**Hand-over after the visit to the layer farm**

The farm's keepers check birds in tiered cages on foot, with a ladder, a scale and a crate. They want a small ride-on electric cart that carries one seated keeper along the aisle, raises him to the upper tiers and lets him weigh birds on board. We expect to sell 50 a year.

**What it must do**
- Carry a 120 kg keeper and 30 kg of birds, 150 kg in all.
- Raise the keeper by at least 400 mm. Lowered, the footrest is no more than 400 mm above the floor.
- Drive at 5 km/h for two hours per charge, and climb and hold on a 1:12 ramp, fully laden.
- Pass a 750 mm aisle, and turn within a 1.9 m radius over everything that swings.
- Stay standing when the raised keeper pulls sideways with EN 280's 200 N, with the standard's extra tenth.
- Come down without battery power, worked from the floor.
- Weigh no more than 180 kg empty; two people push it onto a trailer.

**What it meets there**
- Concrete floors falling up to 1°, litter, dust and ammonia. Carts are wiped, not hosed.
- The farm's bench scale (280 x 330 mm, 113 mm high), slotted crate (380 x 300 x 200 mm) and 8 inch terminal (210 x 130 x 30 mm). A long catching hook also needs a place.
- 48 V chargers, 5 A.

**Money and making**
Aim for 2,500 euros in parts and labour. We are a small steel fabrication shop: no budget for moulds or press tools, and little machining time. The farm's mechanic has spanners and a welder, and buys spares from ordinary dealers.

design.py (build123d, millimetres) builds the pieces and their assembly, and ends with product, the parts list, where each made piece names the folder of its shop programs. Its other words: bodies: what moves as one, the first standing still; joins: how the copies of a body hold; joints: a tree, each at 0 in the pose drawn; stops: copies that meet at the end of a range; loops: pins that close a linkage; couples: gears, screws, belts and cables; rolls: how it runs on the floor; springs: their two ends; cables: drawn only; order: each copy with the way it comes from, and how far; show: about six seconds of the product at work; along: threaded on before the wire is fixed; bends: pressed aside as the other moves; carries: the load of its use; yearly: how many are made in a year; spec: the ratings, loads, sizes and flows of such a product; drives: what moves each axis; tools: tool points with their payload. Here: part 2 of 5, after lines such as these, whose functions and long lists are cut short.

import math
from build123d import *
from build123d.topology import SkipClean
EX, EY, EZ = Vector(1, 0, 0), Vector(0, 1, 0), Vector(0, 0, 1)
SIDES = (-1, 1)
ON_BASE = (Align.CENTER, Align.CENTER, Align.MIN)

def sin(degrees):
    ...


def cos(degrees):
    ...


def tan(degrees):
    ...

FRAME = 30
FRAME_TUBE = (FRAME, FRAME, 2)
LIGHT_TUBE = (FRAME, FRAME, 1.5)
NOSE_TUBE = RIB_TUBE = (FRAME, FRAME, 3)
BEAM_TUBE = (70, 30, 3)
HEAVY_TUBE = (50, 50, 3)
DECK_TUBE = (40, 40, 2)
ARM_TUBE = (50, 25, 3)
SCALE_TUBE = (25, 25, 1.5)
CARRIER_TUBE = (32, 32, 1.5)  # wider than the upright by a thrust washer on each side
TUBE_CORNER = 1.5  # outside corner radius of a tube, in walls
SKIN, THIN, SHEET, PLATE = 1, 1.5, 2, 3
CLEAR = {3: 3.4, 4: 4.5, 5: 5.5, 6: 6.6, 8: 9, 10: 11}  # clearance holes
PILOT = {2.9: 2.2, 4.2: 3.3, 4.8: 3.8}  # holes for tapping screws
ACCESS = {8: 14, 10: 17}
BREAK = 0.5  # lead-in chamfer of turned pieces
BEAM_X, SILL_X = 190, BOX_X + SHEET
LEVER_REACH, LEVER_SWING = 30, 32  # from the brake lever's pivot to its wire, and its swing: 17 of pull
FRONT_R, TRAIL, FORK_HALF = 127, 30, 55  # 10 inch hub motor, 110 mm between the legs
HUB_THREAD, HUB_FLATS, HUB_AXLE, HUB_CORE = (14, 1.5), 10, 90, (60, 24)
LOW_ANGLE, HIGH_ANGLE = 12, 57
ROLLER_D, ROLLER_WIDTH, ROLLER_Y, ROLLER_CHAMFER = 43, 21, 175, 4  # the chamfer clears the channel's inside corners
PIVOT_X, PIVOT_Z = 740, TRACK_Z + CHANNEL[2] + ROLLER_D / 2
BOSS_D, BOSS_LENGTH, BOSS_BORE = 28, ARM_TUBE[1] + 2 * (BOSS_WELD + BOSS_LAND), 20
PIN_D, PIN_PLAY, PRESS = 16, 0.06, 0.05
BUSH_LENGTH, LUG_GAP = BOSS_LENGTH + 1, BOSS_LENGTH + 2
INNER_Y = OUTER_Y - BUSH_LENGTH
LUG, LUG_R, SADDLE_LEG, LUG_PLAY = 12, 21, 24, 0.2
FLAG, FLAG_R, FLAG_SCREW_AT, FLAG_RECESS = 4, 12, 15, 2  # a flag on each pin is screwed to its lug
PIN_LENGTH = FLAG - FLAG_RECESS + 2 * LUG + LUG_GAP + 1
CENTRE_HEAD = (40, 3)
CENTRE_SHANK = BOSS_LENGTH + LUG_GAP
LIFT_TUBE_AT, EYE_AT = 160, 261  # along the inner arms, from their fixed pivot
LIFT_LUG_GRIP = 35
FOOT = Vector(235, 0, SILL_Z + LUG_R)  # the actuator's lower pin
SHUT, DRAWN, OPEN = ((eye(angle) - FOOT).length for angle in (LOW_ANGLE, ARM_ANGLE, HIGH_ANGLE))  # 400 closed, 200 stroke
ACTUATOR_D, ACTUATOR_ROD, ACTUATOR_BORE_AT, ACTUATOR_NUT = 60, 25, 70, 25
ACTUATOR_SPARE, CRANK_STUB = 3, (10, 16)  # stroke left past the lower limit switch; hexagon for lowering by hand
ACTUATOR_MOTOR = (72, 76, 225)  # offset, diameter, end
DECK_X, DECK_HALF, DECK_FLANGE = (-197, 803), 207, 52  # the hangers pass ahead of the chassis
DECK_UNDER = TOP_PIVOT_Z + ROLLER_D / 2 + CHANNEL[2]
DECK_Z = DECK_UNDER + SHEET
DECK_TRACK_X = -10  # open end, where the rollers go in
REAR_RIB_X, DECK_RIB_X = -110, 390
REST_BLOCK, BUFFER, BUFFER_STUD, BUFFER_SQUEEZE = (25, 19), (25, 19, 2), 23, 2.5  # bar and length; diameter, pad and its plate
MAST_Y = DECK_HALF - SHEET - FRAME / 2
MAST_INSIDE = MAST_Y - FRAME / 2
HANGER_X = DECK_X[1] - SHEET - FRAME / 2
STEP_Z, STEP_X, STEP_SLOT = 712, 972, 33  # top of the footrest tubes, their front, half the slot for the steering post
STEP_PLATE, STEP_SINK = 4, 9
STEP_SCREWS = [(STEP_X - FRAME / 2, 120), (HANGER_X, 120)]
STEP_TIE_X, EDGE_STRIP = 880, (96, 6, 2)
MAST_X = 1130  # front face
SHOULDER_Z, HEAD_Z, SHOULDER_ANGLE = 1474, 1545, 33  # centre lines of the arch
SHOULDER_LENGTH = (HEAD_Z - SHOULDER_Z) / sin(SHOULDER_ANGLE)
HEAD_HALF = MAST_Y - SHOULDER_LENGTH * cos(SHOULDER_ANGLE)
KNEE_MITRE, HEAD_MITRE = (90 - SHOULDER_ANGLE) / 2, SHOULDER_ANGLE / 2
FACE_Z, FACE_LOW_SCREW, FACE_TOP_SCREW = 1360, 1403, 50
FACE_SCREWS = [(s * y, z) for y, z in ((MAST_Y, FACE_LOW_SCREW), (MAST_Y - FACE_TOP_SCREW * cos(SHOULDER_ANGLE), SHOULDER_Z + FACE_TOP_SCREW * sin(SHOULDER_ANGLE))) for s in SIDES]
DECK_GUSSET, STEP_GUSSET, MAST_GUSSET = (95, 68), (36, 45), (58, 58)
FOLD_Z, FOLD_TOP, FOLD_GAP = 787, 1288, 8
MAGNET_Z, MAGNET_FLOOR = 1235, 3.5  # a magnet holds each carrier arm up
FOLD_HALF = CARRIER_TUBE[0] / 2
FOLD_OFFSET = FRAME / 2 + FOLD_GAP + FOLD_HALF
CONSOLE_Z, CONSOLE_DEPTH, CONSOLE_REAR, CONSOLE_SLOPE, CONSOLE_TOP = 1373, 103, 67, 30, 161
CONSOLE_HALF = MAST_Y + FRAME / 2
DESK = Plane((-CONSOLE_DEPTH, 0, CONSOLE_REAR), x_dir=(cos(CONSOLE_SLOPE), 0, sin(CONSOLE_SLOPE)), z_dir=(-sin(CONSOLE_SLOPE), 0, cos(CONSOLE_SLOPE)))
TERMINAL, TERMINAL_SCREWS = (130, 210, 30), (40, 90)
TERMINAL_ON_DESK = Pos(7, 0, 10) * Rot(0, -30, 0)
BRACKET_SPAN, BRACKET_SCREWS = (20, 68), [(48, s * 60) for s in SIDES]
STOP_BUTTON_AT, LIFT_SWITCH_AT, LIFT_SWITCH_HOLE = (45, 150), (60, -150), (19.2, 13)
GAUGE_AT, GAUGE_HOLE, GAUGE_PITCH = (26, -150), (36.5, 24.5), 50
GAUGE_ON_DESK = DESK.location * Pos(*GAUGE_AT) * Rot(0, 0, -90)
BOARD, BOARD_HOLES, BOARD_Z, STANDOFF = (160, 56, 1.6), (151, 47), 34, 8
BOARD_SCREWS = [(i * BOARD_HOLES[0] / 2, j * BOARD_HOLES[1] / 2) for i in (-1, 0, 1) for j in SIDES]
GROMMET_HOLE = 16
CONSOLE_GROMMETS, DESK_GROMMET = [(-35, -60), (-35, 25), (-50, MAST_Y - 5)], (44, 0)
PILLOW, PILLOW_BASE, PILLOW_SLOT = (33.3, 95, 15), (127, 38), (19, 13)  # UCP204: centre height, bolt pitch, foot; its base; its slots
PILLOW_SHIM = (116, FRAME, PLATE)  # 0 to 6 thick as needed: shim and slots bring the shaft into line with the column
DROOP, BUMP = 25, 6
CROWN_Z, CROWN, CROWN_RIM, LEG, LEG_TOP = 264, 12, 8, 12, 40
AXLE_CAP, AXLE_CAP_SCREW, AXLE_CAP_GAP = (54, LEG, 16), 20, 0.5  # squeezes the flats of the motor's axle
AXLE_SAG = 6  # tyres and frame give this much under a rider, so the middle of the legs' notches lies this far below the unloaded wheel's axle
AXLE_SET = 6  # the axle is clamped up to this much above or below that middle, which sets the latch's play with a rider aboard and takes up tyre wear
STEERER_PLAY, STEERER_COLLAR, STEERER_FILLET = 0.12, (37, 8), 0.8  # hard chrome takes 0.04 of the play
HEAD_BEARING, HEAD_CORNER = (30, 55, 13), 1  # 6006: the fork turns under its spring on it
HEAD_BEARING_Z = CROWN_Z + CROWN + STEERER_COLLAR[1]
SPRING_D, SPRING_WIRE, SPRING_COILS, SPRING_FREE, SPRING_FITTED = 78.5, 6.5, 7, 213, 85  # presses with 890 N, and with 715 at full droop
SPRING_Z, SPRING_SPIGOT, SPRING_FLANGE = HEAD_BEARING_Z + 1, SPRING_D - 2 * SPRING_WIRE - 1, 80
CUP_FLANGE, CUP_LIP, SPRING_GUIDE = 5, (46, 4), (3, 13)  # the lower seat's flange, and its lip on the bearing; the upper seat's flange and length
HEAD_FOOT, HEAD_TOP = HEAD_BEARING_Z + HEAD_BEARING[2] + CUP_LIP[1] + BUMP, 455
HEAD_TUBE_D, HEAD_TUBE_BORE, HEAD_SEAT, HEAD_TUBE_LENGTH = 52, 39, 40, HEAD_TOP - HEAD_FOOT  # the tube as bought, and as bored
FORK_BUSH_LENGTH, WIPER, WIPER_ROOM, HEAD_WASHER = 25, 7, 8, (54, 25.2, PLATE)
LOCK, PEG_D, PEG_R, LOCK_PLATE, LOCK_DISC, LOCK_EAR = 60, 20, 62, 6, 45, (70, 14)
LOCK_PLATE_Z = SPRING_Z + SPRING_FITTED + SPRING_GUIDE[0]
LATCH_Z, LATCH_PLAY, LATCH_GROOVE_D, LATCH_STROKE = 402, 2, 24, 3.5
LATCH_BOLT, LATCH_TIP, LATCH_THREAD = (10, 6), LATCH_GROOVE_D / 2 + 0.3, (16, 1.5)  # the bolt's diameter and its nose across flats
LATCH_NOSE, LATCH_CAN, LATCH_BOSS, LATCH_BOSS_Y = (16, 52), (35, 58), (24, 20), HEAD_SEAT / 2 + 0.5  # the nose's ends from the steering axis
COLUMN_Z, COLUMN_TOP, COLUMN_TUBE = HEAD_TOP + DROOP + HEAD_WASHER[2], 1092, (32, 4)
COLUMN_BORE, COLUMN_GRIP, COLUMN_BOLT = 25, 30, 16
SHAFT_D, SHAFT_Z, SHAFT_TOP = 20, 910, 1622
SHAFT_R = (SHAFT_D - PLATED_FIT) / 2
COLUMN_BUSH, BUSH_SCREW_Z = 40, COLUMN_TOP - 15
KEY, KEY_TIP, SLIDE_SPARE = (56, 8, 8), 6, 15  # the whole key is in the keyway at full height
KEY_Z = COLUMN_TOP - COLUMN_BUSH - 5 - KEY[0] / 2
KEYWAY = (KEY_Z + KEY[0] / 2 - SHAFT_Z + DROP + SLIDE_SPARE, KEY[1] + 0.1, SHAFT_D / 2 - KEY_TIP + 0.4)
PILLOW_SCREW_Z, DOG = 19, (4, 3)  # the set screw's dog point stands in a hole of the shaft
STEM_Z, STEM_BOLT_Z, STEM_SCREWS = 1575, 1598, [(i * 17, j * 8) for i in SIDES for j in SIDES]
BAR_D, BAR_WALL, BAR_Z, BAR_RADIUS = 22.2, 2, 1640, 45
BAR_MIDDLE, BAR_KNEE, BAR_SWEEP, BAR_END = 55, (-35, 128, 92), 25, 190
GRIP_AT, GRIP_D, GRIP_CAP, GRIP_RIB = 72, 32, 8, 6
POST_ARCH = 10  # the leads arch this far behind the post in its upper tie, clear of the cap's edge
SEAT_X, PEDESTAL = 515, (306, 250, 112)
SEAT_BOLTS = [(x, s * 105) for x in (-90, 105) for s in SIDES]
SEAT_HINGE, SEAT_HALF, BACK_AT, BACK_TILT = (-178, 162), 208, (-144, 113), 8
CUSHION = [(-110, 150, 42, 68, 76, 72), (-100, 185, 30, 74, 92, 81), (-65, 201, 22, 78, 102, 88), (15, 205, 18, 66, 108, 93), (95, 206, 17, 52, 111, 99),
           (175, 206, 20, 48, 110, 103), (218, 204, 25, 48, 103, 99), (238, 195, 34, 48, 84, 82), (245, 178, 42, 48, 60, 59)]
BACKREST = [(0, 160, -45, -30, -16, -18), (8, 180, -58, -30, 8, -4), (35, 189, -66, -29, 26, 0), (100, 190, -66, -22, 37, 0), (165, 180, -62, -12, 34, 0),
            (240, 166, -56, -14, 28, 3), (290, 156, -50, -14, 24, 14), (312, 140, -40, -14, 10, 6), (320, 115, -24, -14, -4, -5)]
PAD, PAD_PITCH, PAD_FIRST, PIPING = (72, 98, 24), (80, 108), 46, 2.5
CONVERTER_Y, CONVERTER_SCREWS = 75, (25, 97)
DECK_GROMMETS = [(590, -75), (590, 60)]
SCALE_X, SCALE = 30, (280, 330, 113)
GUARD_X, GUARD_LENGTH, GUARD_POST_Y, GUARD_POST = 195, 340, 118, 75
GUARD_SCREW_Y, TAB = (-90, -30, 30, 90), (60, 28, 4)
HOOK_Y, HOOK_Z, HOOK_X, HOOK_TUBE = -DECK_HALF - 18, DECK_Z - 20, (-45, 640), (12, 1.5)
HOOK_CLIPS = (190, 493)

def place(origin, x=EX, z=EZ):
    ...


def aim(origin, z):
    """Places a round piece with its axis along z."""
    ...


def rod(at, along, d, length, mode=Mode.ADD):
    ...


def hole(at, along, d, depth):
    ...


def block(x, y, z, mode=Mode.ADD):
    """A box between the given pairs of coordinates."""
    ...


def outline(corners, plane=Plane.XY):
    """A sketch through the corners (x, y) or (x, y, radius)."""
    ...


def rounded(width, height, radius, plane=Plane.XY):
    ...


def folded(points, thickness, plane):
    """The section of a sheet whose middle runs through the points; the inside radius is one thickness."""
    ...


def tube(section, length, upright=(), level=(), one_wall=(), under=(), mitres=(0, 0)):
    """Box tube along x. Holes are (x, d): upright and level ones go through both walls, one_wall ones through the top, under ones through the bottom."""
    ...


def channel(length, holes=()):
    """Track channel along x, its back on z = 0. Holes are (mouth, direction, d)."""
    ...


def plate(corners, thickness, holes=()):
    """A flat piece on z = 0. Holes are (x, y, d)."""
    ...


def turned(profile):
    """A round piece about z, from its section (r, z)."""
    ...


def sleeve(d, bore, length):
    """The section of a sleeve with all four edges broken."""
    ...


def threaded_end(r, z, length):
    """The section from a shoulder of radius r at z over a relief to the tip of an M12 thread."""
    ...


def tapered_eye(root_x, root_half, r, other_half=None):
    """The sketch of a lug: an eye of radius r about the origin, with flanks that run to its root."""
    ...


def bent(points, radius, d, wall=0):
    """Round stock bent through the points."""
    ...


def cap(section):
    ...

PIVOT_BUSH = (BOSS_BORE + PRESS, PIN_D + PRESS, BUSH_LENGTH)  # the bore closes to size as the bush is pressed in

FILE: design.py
def make_arm_boss():
    return turned(sleeve(BOSS_D, BOSS_BORE, BOSS_LENGTH))


def make_pivot_bush():
    return turned(sleeve(*PIVOT_BUSH))


PIN_R = (PIN_D - PIN_PLAY) / 2
PIVOT_PIN_PROFILE = [(0, 0), (PIN_R - BREAK, 0), (PIN_R, BREAK), (PIN_R, PIN_LENGTH - 1), (PIN_R - 1, PIN_LENGTH), (0, PIN_LENGTH)]
SEAT_R = (BOSS_BORE + PRESS) / 2
CENTRE_THREAD = 20
CENTRE_PIN_PROFILE = [(0, -CENTRE_HEAD[1]), (CENTRE_HEAD[0] / 2 - BREAK, -CENTRE_HEAD[1]), (CENTRE_HEAD[0] / 2, BREAK - CENTRE_HEAD[1]), (CENTRE_HEAD[0] / 2, 0), (SEAT_R, 0),
                      (SEAT_R, BOSS_LENGTH + 0.3 - BREAK), (SEAT_R - BREAK, BOSS_LENGTH + 0.3), (PIN_R, BOSS_LENGTH + 0.3), *threaded_end(PIN_R, CENTRE_SHANK, CENTRE_THREAD)]
JOURNAL_END = ROLLER_Y + ROLLER_WIDTH
ROLLER_AXLE_END = [(BOSS_D / 2, ROLLER_Y - 0.5 - BREAK), (BOSS_D / 2 - BREAK, ROLLER_Y - 0.5), (PIN_R - 0.05, ROLLER_Y - 0.5), (PIN_R - 0.05, JOURNAL_END - 1), (PIN_R - 1.05, JOURNAL_END), (0, JOURNAL_END)]


def make_pivot_pin():
    return turned(PIVOT_PIN_PROFILE)


def make_pin_flag():
    # plug-welded to the pin's end; its screw keeps the pin from turning and from wandering
    with BuildPart() as part:
        extrude(tapered_eye(LUG_R, 6, FLAG_R), FLAG)
        hole((0, 0, 0), EZ, PIN_D + 0.2, FLAG)
        hole((FLAG_SCREW_AT, 0, 0), EZ, CLEAR[5], FLAG)
    return part.part


def make_centre_pin():
    return turned(CENTRE_PIN_PROFILE)


def make_roller_axle():
    return turned(ROLLER_AXLE_END + [(r, -z) for r, z in reversed(ROLLER_AXLE_END)])


ROLLER_PROFILE = sleeve(ROLLER_D, PIN_D, ROLLER_WIDTH)
ROLLER_PROFILE[3:5] = [(ROLLER_D / 2, ROLLER_WIDTH - ROLLER_CHAMFER), (ROLLER_D / 2 - ROLLER_CHAMFER, ROLLER_WIDTH)]


def make_roller():
    return turned(ROLLER_PROFILE)


def lug_holes(tapped):
    hole((0, 0, 0), EZ, PIN_D, LUG)
    if tapped:
        hole((-FLAG_SCREW_AT, 0, 0), EZ, 5, LUG)


def lug(tapped):
    with BuildPart() as part:
        extrude(tapered_eye(LUG_R, LUG_R, LUG_R), LUG)
        lug_holes(tapped)
    return part.part


def make_lug():
    return lug(False)


def make_tapped_lug():
    return lug(True)


def foot_lug(tapped):
    # a saddle over the actuator beam, welded down both its webs; x points down and y to the rear
    rear, front = FOOT.X - BEAM_X + LUG_PLAY, BEAM_X + BEAM_TUBE[0] - FOOT.X + LUG_PLAY
    with BuildPart() as part:
        extrude(tapered_eye(LUG_R, rear + LUG, LUG_R, front + LUG), LUG)
        block((LUG_R, LUG_R + SADDLE_LEG), (-front - LUG, rear + LUG), (0, LUG))
        block((LUG_R, LUG_R + SADDLE_LEG), (-front, rear), (0, LUG), Mode.SUBTRACT)
        lug_holes(tapped)
    return part.part


def make_foot_lug():
    return foot_lug(False)


def make_tapped_foot_lug():
    return foot_lug(True)


def lift_lug(tapped):
    """Its fork grips the lift tube."""
    near, half = EYE_AT - LIFT_TUBE_AT - HEAVY_TUBE[0] / 2, HEAVY_TUBE[0] / 2 + LUG_PLAY
    with BuildPart() as part:
        extrude(tapered_eye(near, half + 12, LUG_R), LUG)
        block((near, near + LIFT_LUG_GRIP), (-half - 12, half + 12), (0, LUG))
        block((near, near + LIFT_LUG_GRIP), (-half, half), (0, LUG), Mode.SUBTRACT)
        lug_holes(tapped)
    return part.part


def make_lift_lug():
    return lift_lug(False)


def make_tapped_lift_lug():
    return lift_lug(True)


LIFT_TUBE_LENGTH = 2 * INNER_Y - ARM_TUBE[1]


def make_lift_tube():
    return tube(HEAVY_TUBE, LIFT_TUBE_LENGTH)


def make_rest_block():
    # along x from the inner arm's top; its mitre sets it upright on the lowered arm
    side, length = REST_BLOCK
    with BuildPart() as part:
        block((-side, length), (-side / 2, side / 2), (-side / 2, side / 2))
        split(bisect_by=Plane((0, 0, 0), z_dir=(cos(LOW_ANGLE), -sin(LOW_ANGLE), 0)))
        hole((length, 0, 0), -EX, 8, length + side)
    return part.part


def make_buffer_stud():
    """The stud points to -z."""
    return turned([(0, -BUFFER_STUD), (4, -BUFFER_STUD), (4, 0), (BUFFER[0] / 2, 0), (BUFFER[0] / 2, BUFFER[2]), (0, BUFFER[2])])


def make_rest_buffer():
    return turned([(0, 0), (BUFFER[0] / 2, 0), (BUFFER[0] / 2, BUFFER[1], 2), (0, BUFFER[1])])


def make_actuator_case():
    """Along x from its foot: gearbox, screw tube, and the motor beside it. The crank stub faces the open rear bay."""
    beside, motor, motor_end = ACTUATOR_MOTOR
    bore_end = ACTUATOR_BORE_AT + ACTUATOR_NUT + OPEN - SHUT
    with BuildPart() as part:
        extrude(Plane.XZ * tapered_eye(30, 20, 17), BUSH_LENGTH / 2, both=True)
        with BuildSketch(Plane.YZ.offset(28)):
            with Locations((beside / 2, 0)):
                SlotCenterToCenter(beside, motor + 2)
        extrude(amount=48)
        rod((70, 0, 0), EX, ACTUATOR_D, bore_end - 60)
        rod((bore_end - 18, 0, 0), EX, ACTUATOR_D + 5, 26)
        rod((70, beside, 0), EX, motor, motor_end - 70)
        with BuildSketch(Plane((52, beside, motor / 2))):
            RegularPolygon(CRANK_STUB[0] / 2, 6, major_radius=False)
        extrude(amount=CRANK_STUB[1] + 1)
        hole((bore_end, 0, 0), -EX, 44.2, bore_end - ACTUATOR_BORE_AT + ACTUATOR_SPARE)
        hole((bore_end, 0, 0), EX, ACTUATOR_ROD + 0.1, 12)
        hole((0, -LUG_GAP / 2, 0), EY, PIN_D, LUG_GAP)
    return part.part


def make_actuator_rod():
    length = SHUT - ACTUATOR_BORE_AT
    with BuildPart() as part:
        rod((0, 0, 0), -EX, ACTUATOR_ROD, length)
        rod((-length, 0, 0), EX, 44, ACTUATOR_NUT)
        rod((0, -BUSH_LENGTH / 2, 0), EY, 34, BUSH_LENGTH)
        hole((0, -LUG_GAP / 2, 0), EY, PIN_D, LUG_GAP)
    return part.part


# ================================================================ deck, footrest, mast
GUARD_SCREWS = [(SCALE_X + i * GUARD_X, y) for i in SIDES for y in GUARD_SCREW_Y]
CORNER_RELIEF = 2.5 * SHEET
DECK_BEAM_LENGTH = 2 * (DECK_HALF - 2 * SHEET)


def make_deck():
    """The top face lies on z = 0."""
    mid, (rear, front) = SHEET / 2, DECK_X
    with BuildPart() as part:
        sides = [(mid - DECK_HALF, -DECK_FLANGE), (mid - DECK_HALF, -mid), (DECK_HALF - mid, -mid), (DECK_HALF - mid, -DECK_FLANGE)]
        extrude(folded(sides, SHEET, Plane.YZ.offset(rear + CORNER_RELIEF)), front - rear - 2 * CORNER_RELIEF, dir=EX)
        ends = [(rear + mid, -DECK_FLANGE), (rear + mid, -mid), (front - mid, -mid), (front - mid, -DECK_FLANGE)]
        extrude(folded(ends, SHEET, Plane.XZ), DECK_HALF - CORNER_RELIEF, both=True)
        for x, y in SEAT_BOLTS:
            hole((SEAT_X + x, y, 0), -EZ, 22, SHEET)  # way for the key to the seat's bolts
        for x, y in DECK_GROMMETS:
            hole((x, y, 0), -EZ, GROMMET_HOLE, SHEET)
        for x, y in GUARD_SCREWS:
            hole((x, y, 0), -EZ, CLEAR[5], SHEET)
        for x in HOOK_CLIPS:
            hole((x, -DECK_HALF, HOOK_Z - DECK_Z), EY, PILOT[4.2], SHEET)
    return part.part


def make_deck_track():
    return channel(PIVOT_X + LUG_R - DECK_TRACK_X)


def make_deck_rib():
    return tube(RIB_TUBE, 2 * MAST_INSIDE)


def make_rear_rib():
    return tube(LIGHT_TUBE, DECK_BEAM_LENGTH)


DECK_SPINE_X = (DECK_RIB_X + FRAME / 2, PIVOT_X + LUG_R)


def make_deck_spine():
    return tube(LIGHT_TUBE, DECK_SPINE_X[1] - DECK_SPINE_X[0])


def make_deck_beam():
    return tube(DECK_TUBE, DECK_BEAM_LENGTH)


def make_hanger():
    return tube(FRAME_TUBE, DECK_UNDER - DECK_TUBE[1] - STEP_Z + FRAME)


STEP_RAIL_X = HANGER_X + FRAME / 2


def make_step_rail():
    return tube(FRAME_TUBE, MAST_X + 2 - STEP_RAIL_X)


def make_heel_bar():
    return tube(FRAME_TUBE, 2 * MAST_INSIDE, one_wall=[(MAST_INSIDE + s * STEP_SCREWS[1][1], PILOT[4.2]) for s in SIDES])


def make_slot_rail():
    return tube(LIGHT_TUBE, STEP_X - STEP_RAIL_X)


def make_toe_bar():
    return tube(FRAME_TUBE, MAST_INSIDE - STEP_SLOT - FRAME, one_wall=[(STEP_SCREWS[0][1] - STEP_SLOT - FRAME, PILOT[4.2])])


def foot_plate(tie=False):
    rear, out, notch = HANGER_X - FRAME / 2, MAST_Y + FRAME / 2, STEP_RAIL_X + STEP_GUSSET[0] + 5
    corners = [(rear, STEP_SLOT, 4), (STEP_X, STEP_SLOT, 4), (STEP_X, out, 4), (notch, out), (notch, MAST_INSIDE - 4, 4), (rear, MAST_INSIDE - 4, 4)]
    with BuildPart() as part:
        extrude(outline(corners), -STEP_PLATE)
        with Locations(*STEP_SCREWS):
            CounterSinkHole(CLEAR[4] / 2, STEP_SINK / 2, counter_sink_angle=90)
        if tie:
            block((STEP_TIE_X - 3.5, STEP_TIE_X + 3.5), (STEP_SLOT + FRAME - 1, STEP_SLOT + FRAME + 3.5), (-STEP_PLATE, 0), Mode.SUBTRACT)
    return part.part


def make_left_foot_plate():
    return foot_plate(tie=True)


def make_right_foot_plate():
    return mirror(foot_plate(), Plane.XZ)


def make_edge_strip():
    """Keeps the terminal's lead off the foot plate's edge."""
    with BuildPart() as part:
        Box(*EDGE_STRIP, align=(Align.MIN, Align.MIN, Align.MIN))
    return part.part


def make_step_tie():
    """Round the left slot rail, the foot plate's edge and the lead under them."""
    height = STEP_PLATE + FRAME + 4.5
    with BuildPart() as part:
        with BuildSketch(Plane.YZ):
            with Locations((FRAME / 2, -height / 2)):
                RectangleRounded(FRAME + 2.4, height + 2.4, 1.2)
                Rectangle(FRAME, height, mode=Mode.SUBTRACT)
        extrude(amount=2.4, both=True)
        block((-4, 4), (FRAME - 10, FRAME - 2), (-height - 7, -height - 0.2))
    return part.part


def gusset(size):
    return plate([(0, 0), (size[0], 0), (size[0], 3), (3, size[1]), (0, size[1])], PLATE)


def make_deck_gusset():
    return gusset(DECK_GUSSET)


def make_step_gusset():
    return gusset(STEP_GUSSET)


def make_mast_gusset():
    return gusset(MAST_GUSSET)


FOLD_HOLE = 8.2


def make_upright():
    return tube(FRAME_TUBE, SHOULDER_Z - STEP_Z, upright=[(MAGNET_Z - STEP_Z, PILOT[4.2]), (FACE_LOW_SCREW - STEP_Z, PILOT[4.8])], level=[(FOLD_Z - STEP_Z, FOLD_HOLE)], mitres=(0, KNEE_MITRE))


def make_shoulder():
    return tube(FRAME_TUBE, SHOULDER_LENGTH, upright=[(FACE_TOP_SCREW, PILOT[4.8])], mitres=(-KNEE_MITRE, HEAD_MITRE))


def make_head_bar():
    bolts = [HEAD_HALF + s * PILLOW[1] / 2 for s in SIDES]
    return tube(FRAME_TUBE, 2 * HEAD_HALF, one_wall=[(x, ACCESS[10]) for x in bolts], under=[(x, CLEAR[10]) for x in bolts], mitres=(-HEAD_MITRE, HEAD_MITRE))


def make_face_plate():
    """Notched round the pillow block, so that it comes off with its four screws alone."""
    r, notch, floor = FRAME / 2, PILLOW_BASE[0] / 2 + 1.5, HEAD_Z - PILLOW_BASE[1] / 2 - 1.5 - FACE_Z
    top = HEAD_Z + r - FACE_Z
    half = [(CONSOLE_HALF, 0, 3), (CONSOLE_HALF, SHOULDER_Z + r * tan(KNEE_MITRE) - FACE_Z, 3), (HEAD_HALF + r * tan(HEAD_MITRE), top, 3), (notch, top, 2), (notch, floor, 10)]
    return plate(half + [(-y, z, corner) for y, z, corner in reversed(half)], THIN, [(y, z - FACE_Z, CLEAR[5]) for y, z in FACE_SCREWS])


def make_console():
    """Floor, rear wall, desk and upstand; the origin lies under the front of the mast head."""
    mid = THIN / 2
    wall, back = mid - CONSOLE_DEPTH, -FRAME - mid
    knee = CONSOLE_REAR - mid * tan(45 - CONSOLE_SLOPE / 2)
    section = [(-2, mid), (wall, mid), (wall, knee), (back, knee + (back - wall) * tan(CONSOLE_SLOPE)), (back, CONSOLE_TOP)]
    with BuildPart() as part:
        extrude(folded(section, THIN, Plane.XZ), CONSOLE_HALF, both=True)
        for s in SIDES:
            block((-FRAME - 1, 0), (s * (MAST_INSIDE - 0.5), s * CONSOLE_HALF), (0, THIN), Mode.SUBTRACT)
            extrude(outline([(78, s * (MAST_INSIDE - 0.5)), (160, s * (MAST_INSIDE - 0.5)), (160, s * CONSOLE_HALF), (78, s * CONSOLE_HALF)], DESK), 60, both=True, mode=Mode.SUBTRACT)
            extrude(outline([(s * MAST_INSIDE, CONSOLE_TOP - 36), (s * MAST_INSIDE, CONSOLE_TOP), (s * (MAST_INSIDE - 36 / tan(SHOULDER_ANGLE)), CONSOLE_TOP)], Plane.YZ), -2 * FRAME, mode=Mode.SUBTRACT)
            hole(DESK.from_local_coords((GAUGE_AT[0], GAUGE_AT[1] + s * GAUGE_PITCH / 2, 0)), -DESK.z_dir, PILOT[2.9], THIN)
        for x, y in CONSOLE_GROMMETS:
            hole((x, y, 0), EZ, GROMMET_HOLE, THIN)
        for y, z in BOARD_SCREWS:
            hole((-CONSOLE_DEPTH, y, BOARD_Z + z), EX, 4.2, THIN)
        with Locations(GAUGE_ON_DESK):
            Box(*GAUGE_HOLE, 2 * THIN, mode=Mode.SUBTRACT)
        for at, d in [(STOP_BUTTON_AT, 22.5), (DESK_GROMMET, GROMMET_HOLE), *[(at, PILOT[4.2]) for at in BRACKET_SCREWS]]:
            hole(DESK.from_local_coords((*at, 0)), -DESK.z_dir, d, THIN)
        with Locations(DESK.location * Pos(*LIFT_SWITCH_AT)):
            Box(*LIFT_SWITCH_HOLE, 2 * THIN, mode=Mode.SUBTRACT)
    return part.part


def make_console_side():
    top = CONSOLE_REAR + (CONSOLE_DEPTH - FRAME) * tan(CONSOLE_SLOPE)
    return plate([(-CONSOLE_DEPTH, 0, 3), (-2, 0, 2), (-2, top, 2), (-FRAME, top, 3), (-CONSOLE_DEPTH, CONSOLE_REAR, 3)], THIN)


BRACKET_HOLES = [(TERMINAL_ON_DESK * Pos(x, 0, TERMINAL[2] / 2)).position for x in TERMINAL_SCREWS]


def make_terminal_bracket():
    half, (near, far), (low, high) = TERMINAL[1] / 2 + SHEET / 2, BRACKET_SPAN, BRACKET_HOLES
    cheek = [(near, -1), (far, -1), (far, 14), (high.X + 14, high.Z + 2, 8), (high.X, high.Z + 14, 8), (near, low.Z + 6, 8)]
    with BuildPart() as part:
        extrude(folded([(-half, 100), (-half, SHEET / 2), (half, SHEET / 2), (half, 100)], SHEET, Plane.YZ), 100, dir=EX)
        extrude(outline(cheek, Plane.XZ), half + SHEET, both=True, mode=Mode.INTERSECT)
        for at in BRACKET_HOLES:
            hole((at.X, -half - SHEET, at.Z), EY, CLEAR[4], 2 * (half + SHEET))
        for x, y in BRACKET_SCREWS:
            hole((x, y, 0), EZ, CLEAR[4], SHEET)
        hole((*DESK_GROMMET, 0), EZ, GROMMET_HOLE + 6, SHEET)
    return part.part


def make_control_board():
    # fuses, stop chain, and the lift's reversing relays and current-limiting chopper
    with BuildPart() as part:
        extrude(rounded(*BOARD[:2], 2), BOARD[2])
        for x, y in BOARD_SCREWS:
            hole((x, y, 0), EZ, 3.2, BOARD[2])
    return part.part


def make_carrier_arm():
    """Folds forward until its foot butts on the upright."""
    return tube(CARRIER_TUBE, FOLD_TOP - FOLD_Z - FRAME / 2)


def make_carrier_cap():
    return cap(CARRIER_TUBE)


def make_carrier_cheek():
    front = FOLD_OFFSET + FOLD_HALF - 4
    return plate([(-15, -15, 14), (front, -15, 12), (front, 64, 4), (FRAME / 2, 64, 6), (-15, 12, 14)], PLATE, [(0, 0, FOLD_HOLE)])


def make_pedestal():
    """Top, two sides and front; the top face lies on z = 0."""
    (length, width, height), mid = PEDESTAL, SHEET / 2
    with BuildPart() as part:
        sides = [(mid - width / 2, -height), (mid - width / 2, -mid), (width / 2 - mid, -mid), (width / 2 - mid, -height)]
        extrude(folded(sides, SHEET, Plane.YZ.offset(-length / 2)), length - CORNER_RELIEF, dir=EX)
        extrude(folded([(0, -mid), (length / 2 - mid, -mid), (length / 2 - mid, -height)], SHEET, Plane.XZ), width / 2 - CORNER_RELIEF, both=True)
        for x, y in SEAT_BOLTS:
            hole((x, y, 0), -EZ, CLEAR[8], SHEET)
        for z in CONVERTER_SCREWS:
            hole((length / 2, CONVERTER_Y, z - height), -EX, CLEAR[4], SHEET)
    return part.part


# ================================================================ steering
def make_fork_crown():
    x, y, nose = LEG_TOP / 2 + CROWN_RIM, FORK_HALF + LEG + CROWN_RIM, PEG_D / 2 + CROWN_RIM
    half = [(PEG_R + nose, nose, nose - 1), (x, nose + 4, 10), (x, y, 8), (-x, y, 8)]
    return plate(half + [(a, -b, r) for a, b, r in reversed(half)], CROWN, [(0, 0, HEAD_BEARING[0] + 0.4), (PEG_R, 0, PEG_D + 0.4)])


FORK_BUSH = (HEAD_SEAT + PRESS, HEAD_BEARING[0] + PRESS, FORK_BUSH_LENGTH)  # the bore closes to size as the bush is pressed in


def make_fork_bush():
    return turned(sleeve(*FORK_BUSH))


def make_fork_wiper():
    # its lip lies on z = 0
    lip, seat = HEAD_BEARING[0] / 2 - 0.2, (HEAD_SEAT + PRESS) / 2
    return turned([(lip, 0), (lip + 1.5, 0), (lip + 2.5, 1.5), (seat, 1.5), (seat, WIPER - BREAK), (seat - BREAK, WIPER), (lip + 1.5, WIPER), (lip, 1.5)])


def make_grease_nipple():
    # the thread points to -z
    with BuildPart() as part:
        with BuildSketch():
            RegularPolygon(3.5, 6, major_radius=False)
        extrude(amount=3)
        rod((0, 0, -5), EZ, 6, 5)
        Cylinder(2, 6, align=ON_BASE)
        with Locations((0, 0, 7)):
            Sphere(3.2)
    return part.part


def make_fork_spring():
    return ring(SPRING_D, SPRING_D - 2 * SPRING_WIRE, SPRING_FITTED)


CUP_BORE, CUP_LENGTH = HEAD_BEARING[1] - PRESS, HEAD_FOOT - BUMP - SPRING_Z + CUP_FLANGE
CUP_OUTSIDE = [(SPRING_FLANGE / 2, 0), (SPRING_FLANGE / 2, CUP_FLANGE), (SPRING_SPIGOT / 2, CUP_FLANGE), (SPRING_SPIGOT / 2, CUP_LENGTH - 1), (SPRING_SPIGOT / 2 - 1, CUP_LENGTH)]
CUP_INSIDE = [(CUP_BORE / 2 + BREAK, 0), (CUP_BORE / 2, BREAK), (CUP_BORE / 2, CUP_LENGTH - CUP_LIP[1]), (CUP_LIP[0] / 2, CUP_LENGTH - CUP_LIP[1]), (CUP_LIP[0] / 2, CUP_LENGTH)]
SPRING_GUIDE_BORE = HEAD_TUBE_D + 0.6
SPRING_GUIDE_OUTSIDE = [(SPRING_FLANGE / 2, 0), (SPRING_FLANGE / 2, SPRING_GUIDE[0]), (SPRING_SPIGOT / 2, SPRING_GUIDE[0]), (SPRING_SPIGOT / 2, SPRING_GUIDE[1] - 1), (SPRING_SPIGOT / 2 - 1, SPRING_GUIDE[1])]
SPRING_GUIDE_INSIDE = [(SPRING_GUIDE_BORE / 2 + BREAK, 0), (SPRING_GUIDE_BORE / 2, BREAK), (SPRING_GUIDE_BORE / 2, SPRING_GUIDE[1])]


def make_spring_seat():
    # hangs on the bearing's outer ring by its lip, which is also the bump stop
    return turned(CUP_OUTSIDE + CUP_INSIDE[::-1])

def make_spring_guide():
    # centres the spring's upper end on the head tube
    return turned(SPRING_GUIDE_OUTSIDE + SPRING_GUIDE_INSIDE[::-1])


def make_head_washer():
    # under the column tube; it lands on the head tube at full droop
    return ring(*HEAD_WASHER)


ARMATURE_AT, ARMATURE = LATCH_NOSE[1] + 8, (16, 30)


def make_latch_case():
    # along z from the steering axis; the spring and the contact inside it are left out
    near, far = LATCH_NOSE
    with BuildPart() as part:
        rod((0, 0, far), EZ, *LATCH_CAN)
        chamfer(part.edges().filter_by(GeomType.CIRCLE), 1)
        rod((0, 0, near), EZ, LATCH_THREAD[0], far - near)
        hole((0, 0, near), EZ, LATCH_BOLT[0] + 0.1, ARMATURE_AT - near)
        hole((0, 0, ARMATURE_AT), EZ, ARMATURE[0] + 0.2, ARMATURE[1] + LATCH_STROKE)
    return part.part


def make_latch_bolt():
    # the flats of its nose face along x
    d, flats = LATCH_BOLT
    with BuildPart() as part:
        rod((0, 0, LATCH_TIP), EZ, d, ARMATURE_AT - LATCH_TIP)
        rod((0, 0, ARMATURE_AT), EZ, *ARMATURE)
        for s in SIDES:
            block((s * flats / 2, s * d), (-d, d), (0, LATCH_NOSE[0]), Mode.SUBTRACT)
    return part.part


LEG_REAR, LEG_FRONT, LEG_NOTCH_Z = AXLE_CAP_GAP - HUB_FLATS / 2, 21, FRONT_R - AXLE_SAG


def make_fork_leg():
    # its notch is shallower than the axle's flats are apart, so that the cap squeezes them
    foot, top, notch = AXLE_CAP[0] / 2 + 2, CROWN_Z - LEG_NOTCH_Z, HUB_THREAD[0] / 2 + AXLE_SET
    corners = [(LEG_REAR, -foot), (LEG_FRONT, -foot, 4), (LEG_FRONT, foot, 20), (TRAIL + LEG_TOP / 2, top), (TRAIL - LEG_TOP / 2, top), (LEG_REAR, foot)]
    with BuildPart() as part:
        extrude(outline(corners), LEG)
        block((LEG_REAR, HUB_FLATS / 2), (-notch, notch), (0, LEG), Mode.SUBTRACT)
        for s in SIDES:
            hole((LEG_REAR, s * AXLE_CAP_SCREW, LEG / 2), EX, 6, LEG_FRONT - LEG_REAR)
    return part.part


def make_axle_cap():
    with BuildPart() as part:
        Box(*AXLE_CAP)
        for s in SIDES:
            hole((s * AXLE_CAP_SCREW, 0, AXLE_CAP[2] / 2), -EZ, CLEAR[6], AXLE_CAP[2])
    return part.part


STEERER_R, STEERER_SEAT, STEERER_LENGTH = HEAD_BEARING[0] / 2, HEAD_BEARING_Z - CROWN_Z, COLUMN_Z + COLUMN_GRIP - CROWN_Z
JOURNAL_R, GUIDE_R, SPIGOT_R, STEERER_SHOULDER = STEERER_R + 0.006, STEERER_R - STEERER_PLAY / 2, COLUMN_BORE / 2 - 0.06, HEAD_TOP + DROOP - CROWN_Z
GROOVE_FOOT, GROOVE_TOP = LATCH_Z - CROWN_Z - LATCH_BOLT[1] / 2 - BUMP - 1, LATCH_Z - CROWN_Z + LATCH_BOLT[1] / 2 + LATCH_PLAY
STEERER_FOOT = [(0, 0), (STEERER_R - BREAK, 0), (STEERER_R, BREAK), (STEERER_R, CROWN), (STEERER_COLLAR[0] / 2, CROWN)]
# the bearing passes over the guide and sits tight (k6), on a fillet; a long chamfer leads the guide through the wipers
STEERER_JOURNAL = [(JOURNAL_R, STEERER_SEAT + HEAD_BEARING[2]), (GUIDE_R, STEERER_SEAT + HEAD_BEARING[2] + 2)]
STEERER_GROOVE = [(GUIDE_R, GROOVE_FOOT), (LATCH_GROOVE_D / 2, GROOVE_FOOT), (LATCH_GROOVE_D / 2, GROOVE_TOP), (GUIDE_R, GROOVE_TOP)]
STEERER_TOP = [(GUIDE_R, STEERER_SHOULDER - 2.5), (GUIDE_R - 1, STEERER_SHOULDER), (SPIGOT_R, STEERER_SHOULDER), (SPIGOT_R, STEERER_LENGTH - 1), (SPIGOT_R - 1, STEERER_LENGTH)]
STEERER_PROFILE = [*STEERER_FOOT, (STEERER_COLLAR[0] / 2, STEERER_SEAT), (JOURNAL_R, STEERER_SEAT, STEERER_FILLET), *STEERER_JOURNAL, *STEERER_GROOVE, *STEERER_TOP, (0, STEERER_LENGTH)]


def make_steerer():
    with BuildPart() as part:
        revolve(outline(STEERER_PROFILE, Plane.XZ), Axis.Z)
        hole((0, -20, COLUMN_Z + COLUMN_BOLT - CROWN_Z), EY, 8, 40)
    return part.part


def make_lock_peg():
    with BuildPart() as part:
        rod((0, 0, 0), EX, PEG_D, LOCK_PLATE_Z + LOCK_PLATE + DROOP - CROWN_Z)
    return part.part


COLUMN_SEATS = (COLUMN_GRIP + 2, COLUMN_BUSH)
COLUMN_BUSH_SIZE = (COLUMN_BORE + 0.08, SHAFT_D + 0.2, COLUMN_BUSH)


def make_column_tube():
    """Along x from its foot; z points to the rear."""
    (d, wall), length = COLUMN_TUBE, COLUMN_TOP - COLUMN_Z
    with BuildPart() as part:
        rod((0, 0, 0), EX, d, length)
        hole((0, 0, 0), EX, d - 2 * wall, length)
        hole((0, 0, 0), EX, COLUMN_BORE, COLUMN_SEATS[0])
        hole((length, 0, 0), -EX, COLUMN_BORE, COLUMN_SEATS[1])
        hole((COLUMN_BOLT, d / 2, 0), -EY, 8, d)
        hole((BUSH_SCREW_Z - COLUMN_Z, 0, d / 2), -EZ, 3, d / 2)
        with BuildSketch(Plane((KEY_Z - COLUMN_Z, 0, 0))):
            SlotCenterToCenter(KEY[0], KEYWAY[1])
        extrude(amount=d, mode=Mode.SUBTRACT)
    return part.part


def make_column_bush():
    # the tip of a screw in its side hole keeps it from creeping out
    with BuildPart() as part:
        revolve(outline(sleeve(*COLUMN_BUSH_SIZE), Plane.XZ), Axis.Z)
        hole((0, 0, BUSH_SCREW_Z - COLUMN_TOP + COLUMN_BUSH), -EX, CLEAR[3], COLUMN_BORE)
    return part.part


def make_column_key():
    # stands in a slot of the column tube and is welded from outside
    with BuildPart() as part:
        Box(*KEY)
    return part.part


def make_steering_shaft():
    # along x from its foot; the keyway faces the rider
    length, width, depth = KEYWAY
    with BuildPart() as part:
        rod((0, 0, 0), EX, 2 * SHAFT_R, SHAFT_TOP - SHAFT_Z)
        chamfer(part.edges().filter_by(GeomType.CIRCLE), BREAK)
        with BuildSketch(Plane.XY.offset(SHAFT_D / 2)):
            SlotCenterToCenter(2 * length, width)
        extrude(amount=-depth, mode=Mode.SUBTRACT)
        hole((STEM_BOLT_Z - SHAFT_Z, 0, SHAFT_D / 2), -EZ, 6, SHAFT_D)
        hole((HEAD_Z + PILLOW_SCREW_Z - SHAFT_Z, 0, -SHAFT_D / 2), EZ, DOG[0] + 0.1, DOG[1] + 0.6)
    return part.part


def grip_way(side):
    return Vector(-sin(BAR_SWEEP), side * cos(BAR_SWEEP), 0)


def bar_knee(side):
    return Vector(BAR_KNEE[0], side * BAR_KNEE[1], BAR_KNEE[2])


BAR_PATH = [bar_knee(-1) + grip_way(-1) * BAR_END, bar_knee(-1), Vector(0, -BAR_MIDDLE, 0), Vector(0, BAR_MIDDLE, 0), bar_knee(1), bar_knee(1) + grip_way(1) * BAR_END]


def make_handlebar():
    """22.2 mm tube, the standard size for grips and levers."""
    return bent(BAR_PATH, BAR_RADIUS, BAR_D, BAR_WALL)


def make_pillow_block():
    """UCP204 housing with its outer ring; the foot lies toward -x."""
    height, pitch, foot = PILLOW
    with BuildPart() as part:
        extrude(rounded(*PILLOW_BASE, 10, Plane.YZ.offset(-height)), foot)
        extrude(outline([(-height, -36), (0, -31), (0, 31), (-height, 36)]), 11, both=True)
        Cylinder(32, 26)
        Cylinder(15.05, 40, mode=Mode.SUBTRACT)
        Cylinder(18.05, 10.1, mode=Mode.SUBTRACT)
        with BuildSketch(Plane.YZ.offset(-height)):
            with GridLocations(pitch, 1, 2, 1):
                SlotOverall(*PILLOW_SLOT)
        extrude(amount=foot, mode=Mode.SUBTRACT)
        with Locations(Rot(0, 0, -35) * aim((31, 0, 4), EX)):  # grease nipple
            Cylinder(4, 5, align=ON_BASE)
            Cylinder(2, 9, align=ON_BASE)
            with Locations((0, 0, 10)):
                Sphere(3.2)
    return part.part


def make_pillow_shim():
    length, width, thick = PILLOW_SHIM
    return plate([(i * length / 2, j * width / 2, 3) for i, j in ((-1, -1), (1, -1), (1, 1), (-1, 1))], thick, [(s * PILLOW[1] / 2, 0, CLEAR[10]) for s in SIDES])


def make_set_screw():
    """The origin lies where it bears on the shaft."""
    return turned([(0, 7), (3, 7), (3, 0), (DOG[0] / 2, 0), (DOG[0] / 2, -DOG[1]), (0, -DOG[1])])


def make_pillow_ring():
    with BuildPart() as part:
        rod((0, 0, -13), EZ, 30, 38)
        Cylinder(18, 10)
        hole((0, 0, -13), EZ, SHAFT_D, 38)
        hole((0, 0, PILLOW_SCREW_Z), EX, 6, 15)
    return part.part


STEM_HEAD, STEM_CAP, LAMP_SCREW_Z = (46, 30, 14), 15, -8


def make_stem():
    """The origin lies on the handlebar's axis."""
    with BuildPart() as part:
        rod((0, 0, STEM_Z - BAR_Z), EZ, 28, STEM_BOLT_Z + 10 - STEM_Z)
        with BuildSketch(Plane.XY.offset(STEM_BOLT_Z + 9 - BAR_Z)) as neck:
            RectangleRounded(26, 26, 12)
        loft([neck.sketch.face(), rounded(*STEM_HEAD[:2], 6, Plane.XY.offset(-STEM_HEAD[2]))])
        extrude(rounded(*STEM_HEAD[:2], 6, Plane.XY.offset(-STEM_HEAD[2])), STEM_HEAD[2] - 0.5)
        hole((0, -30, 0), EY, BAR_D, 60)
        hole((0, 0, STEM_Z - BAR_Z), EZ, SHAFT_D + 0.05, SHAFT_TOP - STEM_Z)
        hole((-20, 0, STEM_BOLT_Z - BAR_Z), EX, 6, 40)
        hole((-STEM_HEAD[0] / 2, 0, LAMP_SCREW_Z), EX, 5, 10)
        for x, y in STEM_SCREWS:
            hole((x, y, 0), -EZ, 5, 12)
    return part.part


def make_stem_cap():
    with BuildPart() as part:
        extrude(rounded(*STEM_HEAD[:2], 6, Plane.XY.offset(0.5)), STEM_CAP - 0.5)
        hole((0, -30, 0), EY, BAR_D, 60)
        with Locations(*[(x, y, STEM_CAP) for x, y in STEM_SCREWS]):
            CounterBoreHole(CLEAR[5] / 2, 4.75, 6)
    return part.part


# lamp pod, row by row: x, half width, half width of the keel, underside, top
LAMP = [(-72, 24, 14, 50, 62), (-58, 43, 20, 36, 66), (-35, 56, 22, 19, 69), (-5, 62, 24, 12, 71), (24, 61, 25, 12, 69), (42, 52, 23, 17, 65), (53, 32, 16, 28, 58)]
LENS = (18, 60, 27, 45, 57)  # rear edge, half width, bottom, corners, top
KEY_SWITCH_AT = (-52, -46, 44)
LAMP_SEAM, LENS_FLUTES, LAMP_GROOVE = 60, (9, 9), 0.8  # height of the cover's seam; number and pitch of the flutes; depth of both


def lamp_body(inset=0):
    sections = []
    for x, half, keel, low, top in LAMP:
        x, half, keel, low, top = x - math.copysign(inset, x), half - inset, keel - inset, low + inset, top - inset
        side = [(keel, low + 0.08 * (top - low)), (half, low + 0.7 * (top - low)), (0.6 * half, top - 0.05 * (top - low))]
        points = [(0, low), *side, (0, top), *[(-y, z) for y, z in reversed(side)]]
        sections.append(Face(Wire([Edge.make_spline([Vector(x, y, z) for y, z in points], periodic=True)])))
    with BuildPart() as part:
        loft(sections)
    return part.part


def lamp_grooves(size, places):
    """What slabs of that size take out of the pod's skin."""
    core = lamp_body(LAMP_GROOVE)
    with BuildPart() as part:
        with Locations(*places):
            Box(*size)
        add(core, mode=Mode.SUBTRACT)
    return part.part


def lens_window():
    rear, half, low, corner, top = LENS
    with BuildSketch(Plane.YZ.offset(rear)) as sketch:
        with BuildLine():
            ThreePointArc((-half, corner), (0, top), (half, corner))
            ThreePointArc((half, corner), (0, low), (-half, corner))
        make_face()
    return sketch.sketch


def make_lamp_pod():
    """Head lamp, horn and key switch in one pod; a tongue holds it to the stem."""
    back, window, seam = -STEM_HEAD[0] / 2, lens_window(), lamp_grooves((160, 140, 1), [(0, 0, LAMP_SEAM)])
    with BuildPart() as part:
        add(lamp_body())
        add(seam, mode=Mode.SUBTRACT)
        extrude(window, 60, dir=EX, mode=Mode.SUBTRACT)
        block((back, -back + 1), (-16, 16), (0, STEM_CAP + 1), Mode.SUBTRACT)
        block((back - PLATE, back), (-9, 9), (LAMP_SCREW_Z - 7, 30))
        hole((back, 0, LAMP_SCREW_Z), -EX, CLEAR[5], PLATE)
        rod(Vector(KEY_SWITCH_AT) + EY * 26, -EY, 20, 36)
    return part.part


def make_lamp_lens():
    window, (count, pitch) = lens_window(), LENS_FLUTES
    flutes = lamp_grooves((60, 1.5, 60), [(LENS[0] + 30, (k - (count - 1) / 2) * pitch, LENS[3]) for k in range(count)])
    with BuildPart() as part:
        add(lamp_body())
        add(flutes, mode=Mode.SUBTRACT)
        extrude(window, 60, dir=EX, mode=Mode.INTERSECT)
    return part.part


def make_ignition_key():
    """The key in its lock, with the spare on its ring."""
    with BuildPart() as part:
        block((-4, 4), (-30, -10), (-1, 1))
        extrude(rounded(22, 34, 7, Plane.XY.shift_origin((0, -44, 0))), 3.5, both=True)
        with Locations(Pos(0, -58, -9) * Rot(0, 90, 0)):
            Torus(10, 1)
        extrude(outline([(-68, -44, 6), (-48, -44, 6), (-48, -16, 6), (-68, -16, 6)], Plane.YZ), 3.5, both=True)
        extrude(outline([(-61, -40), (-54, -40), (-54, -70), (-58, -74), (-61, -70)], Plane.YZ), 1, both=True)
    return part.part


GRIP_END = BAR_END + 4


def grip(bore):
    """Along z from the bar's knee."""
    r, seat = GRIP_D / 2, GRIP_END - GRIP_CAP
    ribs = [point for z in range(GRIP_AT + 12, seat - GRIP_RIB, GRIP_RIB) for point in ((r, z), (r - 0.7, z + 1), (r, z + 2))]
    return turned([(bore / 2, GRIP_AT), (r + 4, GRIP_AT), (r + 4, GRIP_AT + 3), (r, GRIP_AT + 6), *ribs, (r, seat), (r - 2, seat), (r - 2, GRIP_END - 2), (0, GRIP_END - 2),
                   (0, BAR_END + 0.5), (bore / 2, BAR_END + 0.5)])


def make_grip_cap():
    r, seat = GRIP_D / 2, GRIP_END - GRIP_CAP
    return turned([(r - 2.02, seat), (r + 1, seat), (r + 1, GRIP_END - 2), (r - 2, GRIP_END), (0, GRIP_END), (0, GRIP_END - 2), (r - 2.02, GRIP_END - 2)])


def make_twist_grip():
    return grip(BAR_D + 0.3)


def make_left_grip():
    return grip(BAR_D - 0.7)


HOUSING_RINGS = (5, 10, 15)


def switch_housing(hang):
    """Along z from the bar's knee; x points down, to the switch's cover."""
    with BuildPart() as part:
        rod((0, 0, GRIP_AT - 24), EZ, 42, 23.8)
        with Locations(*[(0, 0, GRIP_AT - z) for z in HOUSING_RINGS]):
            Torus(21, 0.8, mode=Mode.SUBTRACT)
        extrude(outline([(0, -14), (hang, -14, 5), (hang, 14, 5), (0, 14)], Plane.XY.offset(GRIP_AT - 23)), 22)
        extrude(rounded(14, 18, 2, Plane((hang, 0, GRIP_AT - 12), x_dir=EZ, z_dir=EX)), 2)
        hole((0, 0, 0), EZ, BAR_D, GRIP_AT)
    return part.part


def make_throttle_housing():
    return switch_housing(44)


def make_switch_housing():
    return switch_housing(28)


LEVER_PIVOT = (0, 28, 38)
LEVER_WIRE_Y = LEVER_PIVOT[1] + LEVER_REACH


def make_lever_perch():
    """Along z from the bar's knee; y points forward."""
    with BuildPart() as part:
        rod((0, 0, 28), EZ, 32, 18)
        extrude(outline([(8, 29), (34, 14, 4), (LEVER_WIRE_Y + 8, 14, 6), (LEVER_WIRE_Y + 8, 46, 8), (8, 45)], Plane.YZ), 9, both=True)
        block((-3.1, 3.1), (18, LEVER_WIRE_Y + 12), (24, 50), Mode.SUBTRACT)
        hole((0, LEVER_WIRE_Y, 14), EZ, 3.6, 10)
        rod(Vector(LEVER_PIVOT) - EX * 9, EX, 6, 18)
        hole((0, 0, 0), EZ, BAR_D, GRIP_AT)
    return part.part


def make_brake_lever():
    blade = [(21, 31, 6), (LEVER_WIRE_Y + 5, 31, 4), (LEVER_WIRE_Y + 6, 62, 30), (107, 152), (101, 154), (55, 68, 20), (46, 46, 8), (21, 45, 6)]
    with BuildPart() as part:
        extrude(outline(blade, Plane.YZ), 3, both=True)
        with Locations((0, 104, 153)):
            Sphere(6)
        hole(Vector(LEVER_PIVOT) - EX * 9, EX, 6.1, 18)
    return part.part


def make_cable_tie():
    """Round the column tube and the cables in front of it."""
    r = COLUMN_TUBE[0] / 2
    with BuildPart() as part:
        with BuildSketch():
            with Locations((9, 0)):
                SlotCenterToCenter(18, 2 * r + 2.4)
                SlotCenterToCenter(18, 2 * r, mode=Mode.SUBTRACT)
        extrude(amount=2.4, both=True)
        block((18 + r + 0.2, 18 + r + 7), (-4, 4), (-4, 4))
    return part.part


def make_post_tie(arch=0):
    """Round the steering post and the cables behind it."""
    side, corner = HEAVY_TUBE[0], TUBE_CORNER * HEAVY_TUBE[2]
    with BuildPart() as part:
        with BuildSketch():
            with Locations((-4.5 - arch / 2, 0)):
                RectangleRounded(side + 11.4 + arch, side + 2.4, corner + 1.2)
                RectangleRounded(side + 9 + arch, side, corner, mode=Mode.SUBTRACT)
        extrude(amount=2.4, both=True)
        block((side / 2 + 0.2, side / 2 + 7), (-4, 4), (-4, 4))
    return part.part


def make_upper_post_tie():
    return make_post_tie(POST_ARCH)


# ================================================================ seat, scale, hook
def upholstery(rows):
    """A pad along x: foam with bolsters above the piped seam, its pan below."""
    sections = []
    for x, half, under, seam, bolster, middle in rows:
        foam = [(half, seam + PIPING), (half - 7, seam + 0.6 * (bolster - seam)), (0.78 * half, bolster), (0.5 * half, middle + 0.2 * (bolster - middle))]
        pan = [(half, seam - PIPING), (half - 10, under + 0.4 * (seam - under)), (0.75 * half, under + 0.04 * (seam - under)), (0.4 * half, under)]
        edges = [Spline([(x, y, z) for y, z in [*side, (0, mid), *[(-y, z) for y, z in reversed(side)]]]) for side, mid in ((foam, middle), (pan, under))]
        edges += [ThreePointArc((x, s * half, seam + PIPING), (x, s * (half + PIPING), seam), (x, s * half, seam - PIPING)) for s in SIDES]
        sections.append(Face(Wire([edge.edge() for edge in edges])))
    x, half, _, seam, *_ = rows[-1]
    with BuildPart() as part:
        loft(sections)
        rod((x, 2 - half, seam), EY, 1.8 * PIPING, 2 * half - 4)
    return part.part


BACK_FRAME = place((BACK_AT[0], 0, BACK_AT[1]), Vector(-sin(BACK_TILT), 0, cos(BACK_TILT)), Vector(cos(BACK_TILT), 0, sin(BACK_TILT)))
SEAT_RIVETS, SLIDE_SCREWS = ((-151, 69), (-48, 90)), (-105, 155)
KNOB_AT, KNOB_WAY = Vector(-132, -SEAT_HALF - 10, 128), Vector(cos(42), 0, sin(42))


def make_seat_cushion():
    """Cushion, slides and recliner brackets; the origin lies on the pedestal."""
    bracket = [(-194, 212, 27), (-138, 212, 27), (-130, 118, 30), (-36, 102, 12), (-36, 44, 12), (-204, 38, 62)]
    rivet, screw = turned([(0, 0), (7, 0), (7, 3.5, 3.2), (0, 3.5)]), pan_screw(5, 4)
    with BuildPart() as part:
        add(upholstery(CUSHION))
        for s in SIDES:
            block((-130, 180), (s * 92, s * 122), (0, 40))
            extrude(outline(bracket, Plane.XZ.offset(s * (SEAT_HALF + 5))), 5, both=True)
            block((-80, -42), (s * 150, s * (SEAT_HALF + 1)), (48, 72))
            rod((SEAT_HINGE[0], s * (SEAT_HALF + 1), SEAT_HINGE[1]), -s * EY, 12, 14)
            with Locations(*[aim((x, s * (SEAT_HALF + 10), z), s * EY) for x, z in (SEAT_HINGE, *SEAT_RIVETS)]):
                add(rivet)
            with Locations(*[aim((x, s * 122, 14), s * EY) for x in SLIDE_SCREWS]):
                add(screw)
        rod(KNOB_AT - KNOB_WAY * 20, KNOB_WAY, 10, 36)
        for x, y in SEAT_BOLTS:
            hole((x, y, 0), EZ, 8, 18)
    return part.part


def make_seat_back():
    hinge = (BACK_FRAME.inverse() * Pos(SEAT_HINGE[0], 0, SEAT_HINGE[1])).position
    with BuildPart() as pad:
        extrude(rounded(*PAD[:2], 14), PAD[2] / 2, both=True)
        fillet(pad.edges().group_by(Axis.Z)[-1], 8)
    with BuildPart() as part:
        add(upholstery(BACKREST))
        with Locations(*[(PAD_FIRST + k * PAD_PITCH[0], s * PAD_PITCH[1] / 2, 1) for k in range(3) for s in SIDES]):
            add(pad.part)
        for s in SIDES:
            rod(hinge + EY * s * 165, s * EY, 40, SEAT_HALF - 165.2)
            hole(hinge + EY * s * SEAT_HALF, -s * EY, 12.1, 14)
    return part.part


def make_recliner_knob():
    with BuildPart() as part:
        Cylinder(17, 46, align=ON_BASE)
        fillet(part.edges().filter_by(GeomType.CIRCLE), 4)
        with PolarLocations(19.5, 6):
            Cylinder(4.5, 46, align=ON_BASE, mode=Mode.SUBTRACT)
        hole((0, 0, 46), -EZ, 22, 1.5)
    return part.part


def make_guard_foot():
    return tube(SCALE_TUBE, GUARD_LENGTH, one_wall=[(GUARD_LENGTH / 2 + y, PILOT[4.8]) for y in GUARD_SCREW_Y])


def make_guard_post():
    return tube(SCALE_TUBE, GUARD_POST)


def make_guard_rail():
    return tube(SCALE_TUBE, 2 * GUARD_POST_Y + SCALE_TUBE[0])


def make_guard_tab():
    length, height, thickness = TAB
    return plate([(0, 0), (length, 0, 3), (length, height, 3), (0, height)], thickness)


def make_guard_cap():
    return cap(SCALE_TUBE)


def make_tube_plug():
    side, _, wall = SCALE_TUBE
    with BuildPart() as part:
        extrude(rounded(side, side, TUBE_CORNER * wall), 4)
        extrude(rounded(side - 2 * wall + 0.04, side - 2 * wall + 0.04, 1), -10)
    return part.part


KEYPAD = Plane((0, -SCALE[1] / 2, 38), x_dir=EX, z_dir=(0, -sin(32), cos(32)))
KEYPAD_SIZE = (262, 84)
